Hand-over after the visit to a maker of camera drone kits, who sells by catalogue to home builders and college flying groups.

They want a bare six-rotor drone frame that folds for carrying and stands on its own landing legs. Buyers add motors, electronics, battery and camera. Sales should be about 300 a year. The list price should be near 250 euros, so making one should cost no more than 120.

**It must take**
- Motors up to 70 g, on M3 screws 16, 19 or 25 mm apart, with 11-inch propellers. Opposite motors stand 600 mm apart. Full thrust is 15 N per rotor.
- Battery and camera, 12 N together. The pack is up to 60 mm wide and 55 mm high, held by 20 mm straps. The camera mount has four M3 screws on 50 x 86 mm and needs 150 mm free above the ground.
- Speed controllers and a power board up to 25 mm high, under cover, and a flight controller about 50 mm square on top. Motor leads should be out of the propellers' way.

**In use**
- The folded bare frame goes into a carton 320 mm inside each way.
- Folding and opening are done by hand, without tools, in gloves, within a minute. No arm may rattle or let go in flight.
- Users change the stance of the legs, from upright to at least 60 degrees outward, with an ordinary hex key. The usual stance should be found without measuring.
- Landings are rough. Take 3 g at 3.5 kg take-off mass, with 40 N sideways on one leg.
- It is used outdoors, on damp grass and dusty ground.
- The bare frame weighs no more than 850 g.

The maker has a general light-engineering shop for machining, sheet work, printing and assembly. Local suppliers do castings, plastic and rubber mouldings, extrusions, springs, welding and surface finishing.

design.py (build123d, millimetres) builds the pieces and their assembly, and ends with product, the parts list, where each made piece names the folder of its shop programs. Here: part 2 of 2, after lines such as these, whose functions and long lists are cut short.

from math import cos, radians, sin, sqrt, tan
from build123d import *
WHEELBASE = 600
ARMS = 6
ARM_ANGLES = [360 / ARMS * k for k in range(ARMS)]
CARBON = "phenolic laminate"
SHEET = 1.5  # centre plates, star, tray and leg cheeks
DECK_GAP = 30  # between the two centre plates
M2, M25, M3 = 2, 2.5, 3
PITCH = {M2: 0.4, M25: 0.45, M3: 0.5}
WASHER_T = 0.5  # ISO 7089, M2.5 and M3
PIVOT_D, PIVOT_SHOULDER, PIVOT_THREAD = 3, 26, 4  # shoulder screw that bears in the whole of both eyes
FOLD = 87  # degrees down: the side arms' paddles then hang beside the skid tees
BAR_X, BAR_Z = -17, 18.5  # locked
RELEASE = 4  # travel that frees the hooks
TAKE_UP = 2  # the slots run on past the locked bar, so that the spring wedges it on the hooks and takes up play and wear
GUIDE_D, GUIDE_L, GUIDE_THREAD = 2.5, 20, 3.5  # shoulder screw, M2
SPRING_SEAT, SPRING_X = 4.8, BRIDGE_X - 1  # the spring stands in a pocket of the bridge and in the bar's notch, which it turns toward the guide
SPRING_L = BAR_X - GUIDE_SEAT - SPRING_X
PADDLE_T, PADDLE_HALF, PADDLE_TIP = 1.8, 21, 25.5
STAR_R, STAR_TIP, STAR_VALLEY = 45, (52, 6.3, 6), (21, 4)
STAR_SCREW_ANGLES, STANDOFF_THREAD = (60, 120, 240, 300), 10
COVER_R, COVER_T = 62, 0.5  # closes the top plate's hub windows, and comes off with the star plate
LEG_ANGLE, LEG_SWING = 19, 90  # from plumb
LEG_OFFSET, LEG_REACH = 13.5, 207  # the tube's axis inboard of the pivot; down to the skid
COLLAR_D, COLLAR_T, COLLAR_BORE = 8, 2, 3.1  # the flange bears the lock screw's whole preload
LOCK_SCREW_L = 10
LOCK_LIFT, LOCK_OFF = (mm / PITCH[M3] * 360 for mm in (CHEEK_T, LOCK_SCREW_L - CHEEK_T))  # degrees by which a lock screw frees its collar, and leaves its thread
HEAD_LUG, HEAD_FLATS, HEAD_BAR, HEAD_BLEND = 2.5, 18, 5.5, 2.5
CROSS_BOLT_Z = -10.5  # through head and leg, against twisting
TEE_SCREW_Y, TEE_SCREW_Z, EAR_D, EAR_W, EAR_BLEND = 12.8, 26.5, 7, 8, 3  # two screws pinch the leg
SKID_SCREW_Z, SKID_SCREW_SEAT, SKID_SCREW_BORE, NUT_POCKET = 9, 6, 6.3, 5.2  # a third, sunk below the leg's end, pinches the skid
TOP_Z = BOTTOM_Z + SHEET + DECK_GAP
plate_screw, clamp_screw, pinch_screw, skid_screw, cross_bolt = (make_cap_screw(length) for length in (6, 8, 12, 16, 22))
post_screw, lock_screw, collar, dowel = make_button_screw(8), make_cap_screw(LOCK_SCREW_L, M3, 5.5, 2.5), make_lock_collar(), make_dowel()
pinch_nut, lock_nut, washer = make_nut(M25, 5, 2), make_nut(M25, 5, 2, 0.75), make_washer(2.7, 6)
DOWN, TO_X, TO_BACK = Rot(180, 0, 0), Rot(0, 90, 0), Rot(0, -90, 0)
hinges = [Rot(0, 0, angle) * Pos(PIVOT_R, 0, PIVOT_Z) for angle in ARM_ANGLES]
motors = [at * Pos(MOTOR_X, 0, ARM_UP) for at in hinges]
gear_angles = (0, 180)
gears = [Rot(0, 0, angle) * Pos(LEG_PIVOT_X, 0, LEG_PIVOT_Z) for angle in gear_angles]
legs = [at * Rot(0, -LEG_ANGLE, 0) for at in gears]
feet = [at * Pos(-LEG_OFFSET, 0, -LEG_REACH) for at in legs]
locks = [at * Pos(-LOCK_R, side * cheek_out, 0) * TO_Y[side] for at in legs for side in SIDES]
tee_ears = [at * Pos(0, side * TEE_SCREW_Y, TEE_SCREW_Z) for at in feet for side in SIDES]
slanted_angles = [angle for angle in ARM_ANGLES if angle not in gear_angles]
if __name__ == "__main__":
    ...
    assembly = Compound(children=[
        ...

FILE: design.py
        *[Pos(x, 0, TOP_Z + 2 * SHEET + COVER_T) * post_screw for x in (STAR_R, -STAR_R)],  # Standoff screw
        *[at * collar for at in locks],  # Lock collar
        *[at * Pos(0, 0, COLLAR_T) * lock_screw for at in locks],  # Leg lock screw, thread lock
        *[at * Pos(HEAD_FLATS / 2 - LEG_OFFSET, 0, CROSS_BOLT_Z) * TO_X * cross_bolt for at in legs],  # Cross bolt
        *[at * Pos(-HEAD_FLATS / 2 - LEG_OFFSET, 0, CROSS_BOLT_Z) * TO_BACK * lock_nut for at in legs],  # Cross bolt nut
        *[at * Pos(EAR_W / 2 + WASHER_T, 0, 0) * TO_X * pinch_screw for at in tee_ears],  # Pinch screw, thread lock
        *[at * Pos(SKID_SCREW_SEAT + WASHER_T, 0, SKID_SCREW_Z) * TO_X * skid_screw for at in feet],  # Skid screw, thread lock
        *[at * Pos(EAR_W / 2, 0, 0) * TO_X * washer for at in tee_ears],  # Pinch washer
        *[at * Pos(-EAR_W / 2, 0, 0) * TO_BACK * washer for at in tee_ears],  # Pinch washer
        *[at * Pos(SKID_SCREW_SEAT, 0, SKID_SCREW_Z) * TO_X * washer for at in feet],  # Pinch washer
        *[at * Pos(-EAR_W / 2 - WASHER_T, 0, 0) * TO_BACK * pinch_nut for at in tee_ears],  # Pinch nut
        *[at * Pos(-SKID_SCREW_SEAT, 0, SKID_SCREW_Z) * TO_BACK * Rot(0, 0, 90) * pinch_nut for at in feet],  # Pinch nut
    ])

    def point(at, x=0, y=0, z=0):
        return [round(v, 3) for v in (at * Pos(x, y, z)).position]

    def way(at, x=0, y=0, z=0):
        return [round(v, 6) for v in (at * Pos(x, y, z)).position - at.position]

    def copies(name, first, count=1):
        return [f"{name}-{first + k}" for k in range(count)]

    def put(names, direction=None, travel=15):
        return {"put": names, "from": direction, "travel": travel} if direction else {"put": names}

    def made(name, material, finish, **more):
        return {name: {"folder": name.lower().replace(" ", "_"), "material": material, "finish": finish, **more}}

    def thread(male, d, start, end):
        return {"male": male, "d": d, "pitch": PITCH[d], "from": [0, 0, start], "to": [0, 0, end]}

    ALLOY, RED, GRAPHITE = "aluminium 6061-T6", "#d8322c anodised aluminium", "#303032 plastic"
    PLATE_SCREW, GRIP_SCREW, CLAMP_SCREW = "Plate screw, thread lock", "Grip screw, thread lock", "Clamp screw, thread lock"
    TUBE_SCREW, POST_SCREW, PINCH_SCREW = "Tube screw, thread lock", "Post screw, thread lock", "Pinch screw, thread lock"
    RAIL_SCREW, BOTTOM_SCREW, SKID_SCREW = "Rail screw, thread lock", "Bottom screw, thread lock", "Skid screw, thread lock"
    INNER_SCREW, OUTER_SCREW, LOCK_SCREW = "Inner gear screw, thread lock", "Outer gear screw, thread lock", "Leg lock screw, thread lock"
    UP, BELOW = [0, 0, 1], [0, 0, -1]
    bodies, joins, joints, stops, springs = {"hub": ["Bottom plate-1"]}, [], [], [], []
    groups, fitting, hanging = [], [], []

    for n, at in enumerate(hinges, 1):
        pair, out, back, left, right = 2 * n - 1, way(at, x=1), way(at, x=-1), way(at, y=1), way(at, y=-1)
        bodies[f"arm {n}"] = [f"{name}-{n}" for name in ("Arm socket", "Arm tube", "Motor mount", "Mount dowel", "Clamp cap", TUBE_SCREW)] + copies(CLAMP_SCREW, pair, 2)
        bodies[f"latch {n}"] = [f"Latch bar-{n}", f"Spring guide-{n}"] + copies("Latch grip", pair, 2) + copies(GRIP_SCREW, pair, 2)
        joins += [[f"Arm tube-{n}", f"Arm socket-{n}", "glue"], [f"Motor mount-{n}", f"Arm tube-{n}", "clamp"], [f"Clamp cap-{n}", f"Arm tube-{n}", "clamp"],
                  [f"Mount dowel-{n}", f"Motor mount-{n}", "press"]]
        joints += [{"name": f"latch {n}", "type": "slide", "on": "hub", "moves": f"latch {n}", "at": point(at, BAR_X, 0, BAR_Z), "axis": back, "range": [-TAKE_UP, RELEASE],
                    "after": {f"fold {n}": FOLD}},
                   {"name": f"fold {n}", "type": "hinge", "on": "hub", "moves": f"arm {n}", "at": point(at), "axis": left, "range": [0, FOLD],
                    "after": {f"latch {n}": RELEASE}, "holds_by": [f"Latch bar-{n}", f"Arm socket-{n}"]}]
        stops += [*({"joint": f"latch {n}", "at": end, "between": [f"Latch bar-{n}", f"Hinge bracket-{n}"]} for end in (-TAKE_UP, RELEASE)),
                  *({"joint": f"fold {n}", "at": end, "between": [f"Arm socket-{n}", f"Hinge bracket-{n}"]} for end in (0, FOLD))]
        springs.append({"copy": f"Latch spring-{n}", "from": ["hub", point(at, SPRING_X, 0, BAR_Z)], "to": [f"latch {n}", point(at, SPRING_X + SPRING_L, 0, BAR_Z)]})
        groups += [{"group": f"mount {n}", "steps": [put([f"Motor mount-{n}"]), put([f"Mount dowel-{n}"], UP)]}, {"group": f"arm {n}", "steps": [
            put([f"Arm socket-{n}"]), put([f"Arm tube-{n}"], out, 30), put([f"{TUBE_SCREW}-{n}"], BELOW),
            put([f"@mount {n}"], UP), put([f"Clamp cap-{n}"], BELOW), put(copies(CLAMP_SCREW, pair, 2), UP, 20)]},
            {"group": f"hinge {n}", "steps": [
                put([f"Hinge bracket-{n}"]), put([f"Latch bar-{n}"], left, 30), put([f"Latch spring-{n}"], UP), put([f"Spring guide-{n}"], back, 30),
                put([f"Latch grip-{pair}"], right), put([f"{GRIP_SCREW}-{pair}"], right, 20),
                put([f"Latch grip-{pair + 1}"], left), put([f"{GRIP_SCREW}-{pair + 1}"], left, 20),
                put([f"@arm {n}"], out, 30), put([f"Pivot screw-{n}"], right, 35), put([f"Pivot nut-{n}"], left)]}]

    for n, (side, gear, leg) in enumerate(zip(("right", "left"), gears, legs), 1):
        pair, front, rear = 2 * n - 1, way(gear, y=-1), way(gear, y=1)
        down, outward, inward = way(leg, z=-1), way(leg, x=1), way(leg, x=-1)
        ear_washers, nut_washers, skid_washer = copies("Pinch washer", pair, 2), copies("Pinch washer", pair + 4, 2), copies("Pinch washer", n + 8)
        ear_nuts, skid_nut = copies("Pinch nut", pair, 2), copies("Pinch nut", n + 4)
        bodies[f"{side} leg"] = ([f"{name}-{n}" for name in ("Leg head", "Leg tube", "Skid tee", "Skid", SKID_SCREW, "Cross bolt", "Cross bolt nut")]
                                 + copies("Foam sleeve", pair, 2) + copies(PINCH_SCREW, pair, 2) + ear_washers + nut_washers + skid_washer + ear_nuts + skid_nut)
        joins += [[f"Skid tee-{n}", f"Leg tube-{n}", "clamp"], [f"Skid tee-{n}", f"Skid-{n}", "clamp"],
                  *([name, f"Skid-{n}", "press"] for name in copies("Foam sleeve", pair, 2))]
        ends = [-LEG_ANGLE, LEG_SWING - LEG_ANGLE]
        joints.append({"name": f"{side} leg", "type": "hinge", "on": "hub", "moves": f"{side} leg", "at": point(gear), "axis": front, "range": ends, "lifted": True,
                       "after": {f"leg lock {k}": LOCK_LIFT for k in (pair, pair + 1)}, "holds_by": [f"Lock collar-{pair}", f"Leg cheek-{pair}"]})
        stops += [{"joint": f"{side} leg", "at": end, "between": [f"{LOCK_SCREW}-{pair}", f"Leg cheek-{pair}"]} for end in ends]
        for k, lock in enumerate(locks[pair - 1:pair + 1], pair):
            bodies[f"leg lock {k}"] = [f"{LOCK_SCREW}-{k}", f"Lock collar-{k}"]
            joints.append({"name": f"leg lock {k}", "type": "screw", "on": f"{side} leg", "moves": f"leg lock {k}", "at": point(lock), "axis": way(lock, z=1),
                           "pitch": PITCH[M3], "range": [0, LOCK_OFF], "comes_out": True})
            stops.append({"joint": f"leg lock {k}", "at": 0, "between": [f"Lock collar-{k}", f"Leg cheek-{k}"]})
        groups += [{"group": f"{side} skid", "steps": [
            put([f"Skid tee-{n}"]), put([f"Skid-{n}"], front, 160), put(skid_nut, inward), put(skid_washer, outward), put([f"{SKID_SCREW}-{n}"], outward, 25),
            put([f"Foam sleeve-{pair}"], front, 70), put([f"Foam sleeve-{pair + 1}"], rear, 70)]},
            {"group": f"{side} gear", "steps": [
                put([f"Leg head-{n}"]), put([f"Leg tube-{n}"], down, 35), put([f"Cross bolt-{n}"], outward, 30), put([f"Cross bolt nut-{n}"], inward),
                put([f"@{side} skid"], down, 30), put(ear_washers, outward), put(copies(PINCH_SCREW, pair, 2), outward), put(nut_washers, inward), put(ear_nuts, inward),
                put([f"Leg axle-{n}"], front, 35),
                *(step for k, away in ((pair, front), (pair + 1, rear)) for step in (
                    put([f"Leg cheek-{k}"], away), put([f"{POST_SCREW}-{k + 8}"], away), put([f"Lock collar-{k}"], away), put([f"{LOCK_SCREW}-{k}"], away)))]}]
        fitting += [put([f"@hinge {ARM_ANGLES.index(gear_angles[n - 1]) + 1}"], UP, 40), put(copies("Cheek rail", pair, 2), BELOW),
                    put(copies(INNER_SCREW, pair, 2) + copies(OUTER_SCREW, pair, 2), BELOW, 20)]
        hanging += [put([f"@{side} gear"], BELOW, 70), put(copies(RAIL_SCREW, 5 + 4 * n, 2), front), put(copies(RAIL_SCREW, 7 + 4 * n, 2), rear)]

    def all_arms(name, value):
        return {f"{name} {n}": value for n in range(1, ARMS + 1)}

    def all_locks(value):
        return {f"leg lock {k}": value for k in range(1, len(locks) + 1)}

    BRIGHT = "stainless steel"
    product = {
        "name": "HF600 umbrella-folding hexacopter frame",
        "yearly": 300,
        "pieces": {
            **made("Top plate", CARBON, GRAPHITE), **made("Bottom plate", CARBON, GRAPHITE), **made("Star plate", CARBON, GRAPHITE),
            **made("Tray", CARBON, GRAPHITE), **made("Leg cheek", ALLOY, "black anodised aluminium"),
            **made("Hub cover", CARBON, GRAPHITE), **made("Hub skirt", "PA12", "black plastic"),
            **made("Arm tube", CARBON, GRAPHITE), **made("Leg tube", ALLOY, "black anodised aluminium"), **made("Skid", CARBON, GRAPHITE),
            **made("Hinge bracket", ALLOY, RED), **made("Arm socket", ALLOY, RED), **made("Motor mount", ALLOY, RED), **made("Clamp cap", ALLOY, RED),
            **made("Latch grip", ALLOY, RED), **made("Tray post", ALLOY, RED), **made("Leg axle", ALLOY, RED), **made("Cheek rail", ALLOY, RED),
            **made("Latch bar", "brass C360", "brass"), **made("Latch spring", "stainless steel 304", "stainless steel"),
            **made("Leg head", ALLOY, RED), **made("Lock collar", ALLOY, "black anodised aluminium"), **made("Skid tee", "PA12", "black plastic"),
            **made("Foam sleeve", "foam", "black rubber"),
            "Spring guide": {"bought": "shoulder screw 2.5 x 20, M2, stainless, with thread lock", "material": "stainless steel 304", "finish": "stainless steel",
                             "grams": 1.05, "threads": [thread(True, M2, 0, -GUIDE_THREAD)]},
            "Pivot screw": {"bought": "shoulder screw 3 x 26, M2.5, stainless", "material": "stainless steel 304", "finish": "stainless steel",
                            "grams": 1.9, "threads": [thread(True, M25, 0, -PIVOT_THREAD)]},
            "Pivot nut": {"bought": "ISO10511 M2.5", "material": ALLOY, "finish": RED},
            "Standoff": {"bought": "hexagon standoff M3 x 30, female-female, 5.5 across flats, nylon", "material": "PA6", "finish": "black plastic", "grams": 0.8,
                         "threads": [thread(False, M3, 0, STANDOFF_THREAD), thread(False, M3, DECK_GAP, DECK_GAP - STANDOFF_THREAD)]},
            "Mount dowel": {"bought": "ISO2338 2.5x6", "finish": BRIGHT},
            PLATE_SCREW: {"bought": "ISO4762 M2.5x6", "finish": BRIGHT},
            BOTTOM_SCREW: {"bought": "ISO7380 M2.5x6", "finish": BRIGHT},
            RAIL_SCREW: {"bought": "ISO7380 M2.5x6", "finish": BRIGHT},
            INNER_SCREW: {"bought": "ISO7380 M2.5x16", "finish": BRIGHT},
            OUTER_SCREW: {"bought": "ISO7380 M2.5x10", "finish": BRIGHT},
            GRIP_SCREW: {"bought": "ISO7380 M2.5x8", "finish": BRIGHT},
            CLAMP_SCREW: {"bought": "ISO4762 M2.5x8", "finish": BRIGHT},
            PINCH_SCREW: {"bought": "ISO4762 M2.5x12", "finish": BRIGHT},
            SKID_SCREW: {"bought": "ISO4762 M2.5x16", "finish": BRIGHT},
            "Pinch washer": {"bought": "ISO7089 M2.5", "finish": BRIGHT},
            "Pinch nut": {"bought": "ISO4032 M2.5", "finish": BRIGHT},
            TUBE_SCREW: {"bought": "ISO7380 M2.5x5", "finish": BRIGHT},
            POST_SCREW: {"bought": "ISO7380 M3x8", "finish": BRIGHT},
            "Standoff screw": {"bought": "ISO7380 M3x8", "finish": BRIGHT},
            LOCK_SCREW: {"bought": f"ISO4762 M3x{LOCK_SCREW_L}", "finish": BRIGHT},
            "Cross bolt": {"bought": "ISO4762 M2.5x22", "finish": BRIGHT},
            "Cross bolt nut": {"bought": "ISO10511 M2.5", "finish": BRIGHT},
        },
        "bodies": bodies, "joins": joins, "joints": joints, "stops": stops, "springs": springs,
        "order": [
            *groups,
            put(["Bottom plate-1"]),
            put(copies("Standoff", 1, 4), UP), put(copies("Standoff screw", 5, 4), BELOW),
            *fitting, put(copies(RAIL_SCREW, 1, 8), UP, 40), *hanging,
            put(copies("Tray post", 1, 4), BELOW), put(copies(POST_SCREW, 1, 4), UP),
            *(step for k, angle in enumerate(slanted_angles) for step in (
                put([f"@hinge {ARM_ANGLES.index(angle) + 1}"], UP, 40), put(copies(BOTTOM_SCREW, 1 + 4 * k, 4), BELOW))),
            put(["Tray-1"], BELOW), put(copies(POST_SCREW, 5, 4), BELOW),
            put(["Hub skirt-1"], UP, 40),
            put(["Top plate-1"], UP), put(copies(PLATE_SCREW, 1, 24), UP),
            put(["Hub cover-1"], UP), put(["Star plate-1"], UP), put(copies("Standoff screw", 1, 4) + copies("Standoff screw", 9, 2), UP),
        ],
        "show": [
            {"move": all_arms("latch", RELEASE), "seconds": 0.4},
            {"move": all_arms("fold", FOLD), "seconds": 1.5},
            {"move": all_arms("fold", 0), "seconds": 1.5},
            {"move": all_arms("latch", 0), "seconds": 0.2},
            {"move": all_locks(LOCK_LIFT), "seconds": 0.3},
            {"move": {"right leg": 50, "left leg": 50}, "seconds": 1},
            {"move": {"right leg": 0, "left leg": 0}, "seconds": 1},
            {"move": all_locks(0), "seconds": 0.3},
        ],
        "carries": [{"on": ["Tray-1"], "newtons": 12}],  # battery and camera
        "spec": {"grams": 800, "size": [WHEELBASE + 2 * PADDLE_TIP, None, None], "use": "outdoor",
                 "loads": [{"on": "Motor mount-1", "newtons": 15, "way": UP, "at": point(motors[0])}]},  # full thrust of one rotor
    }
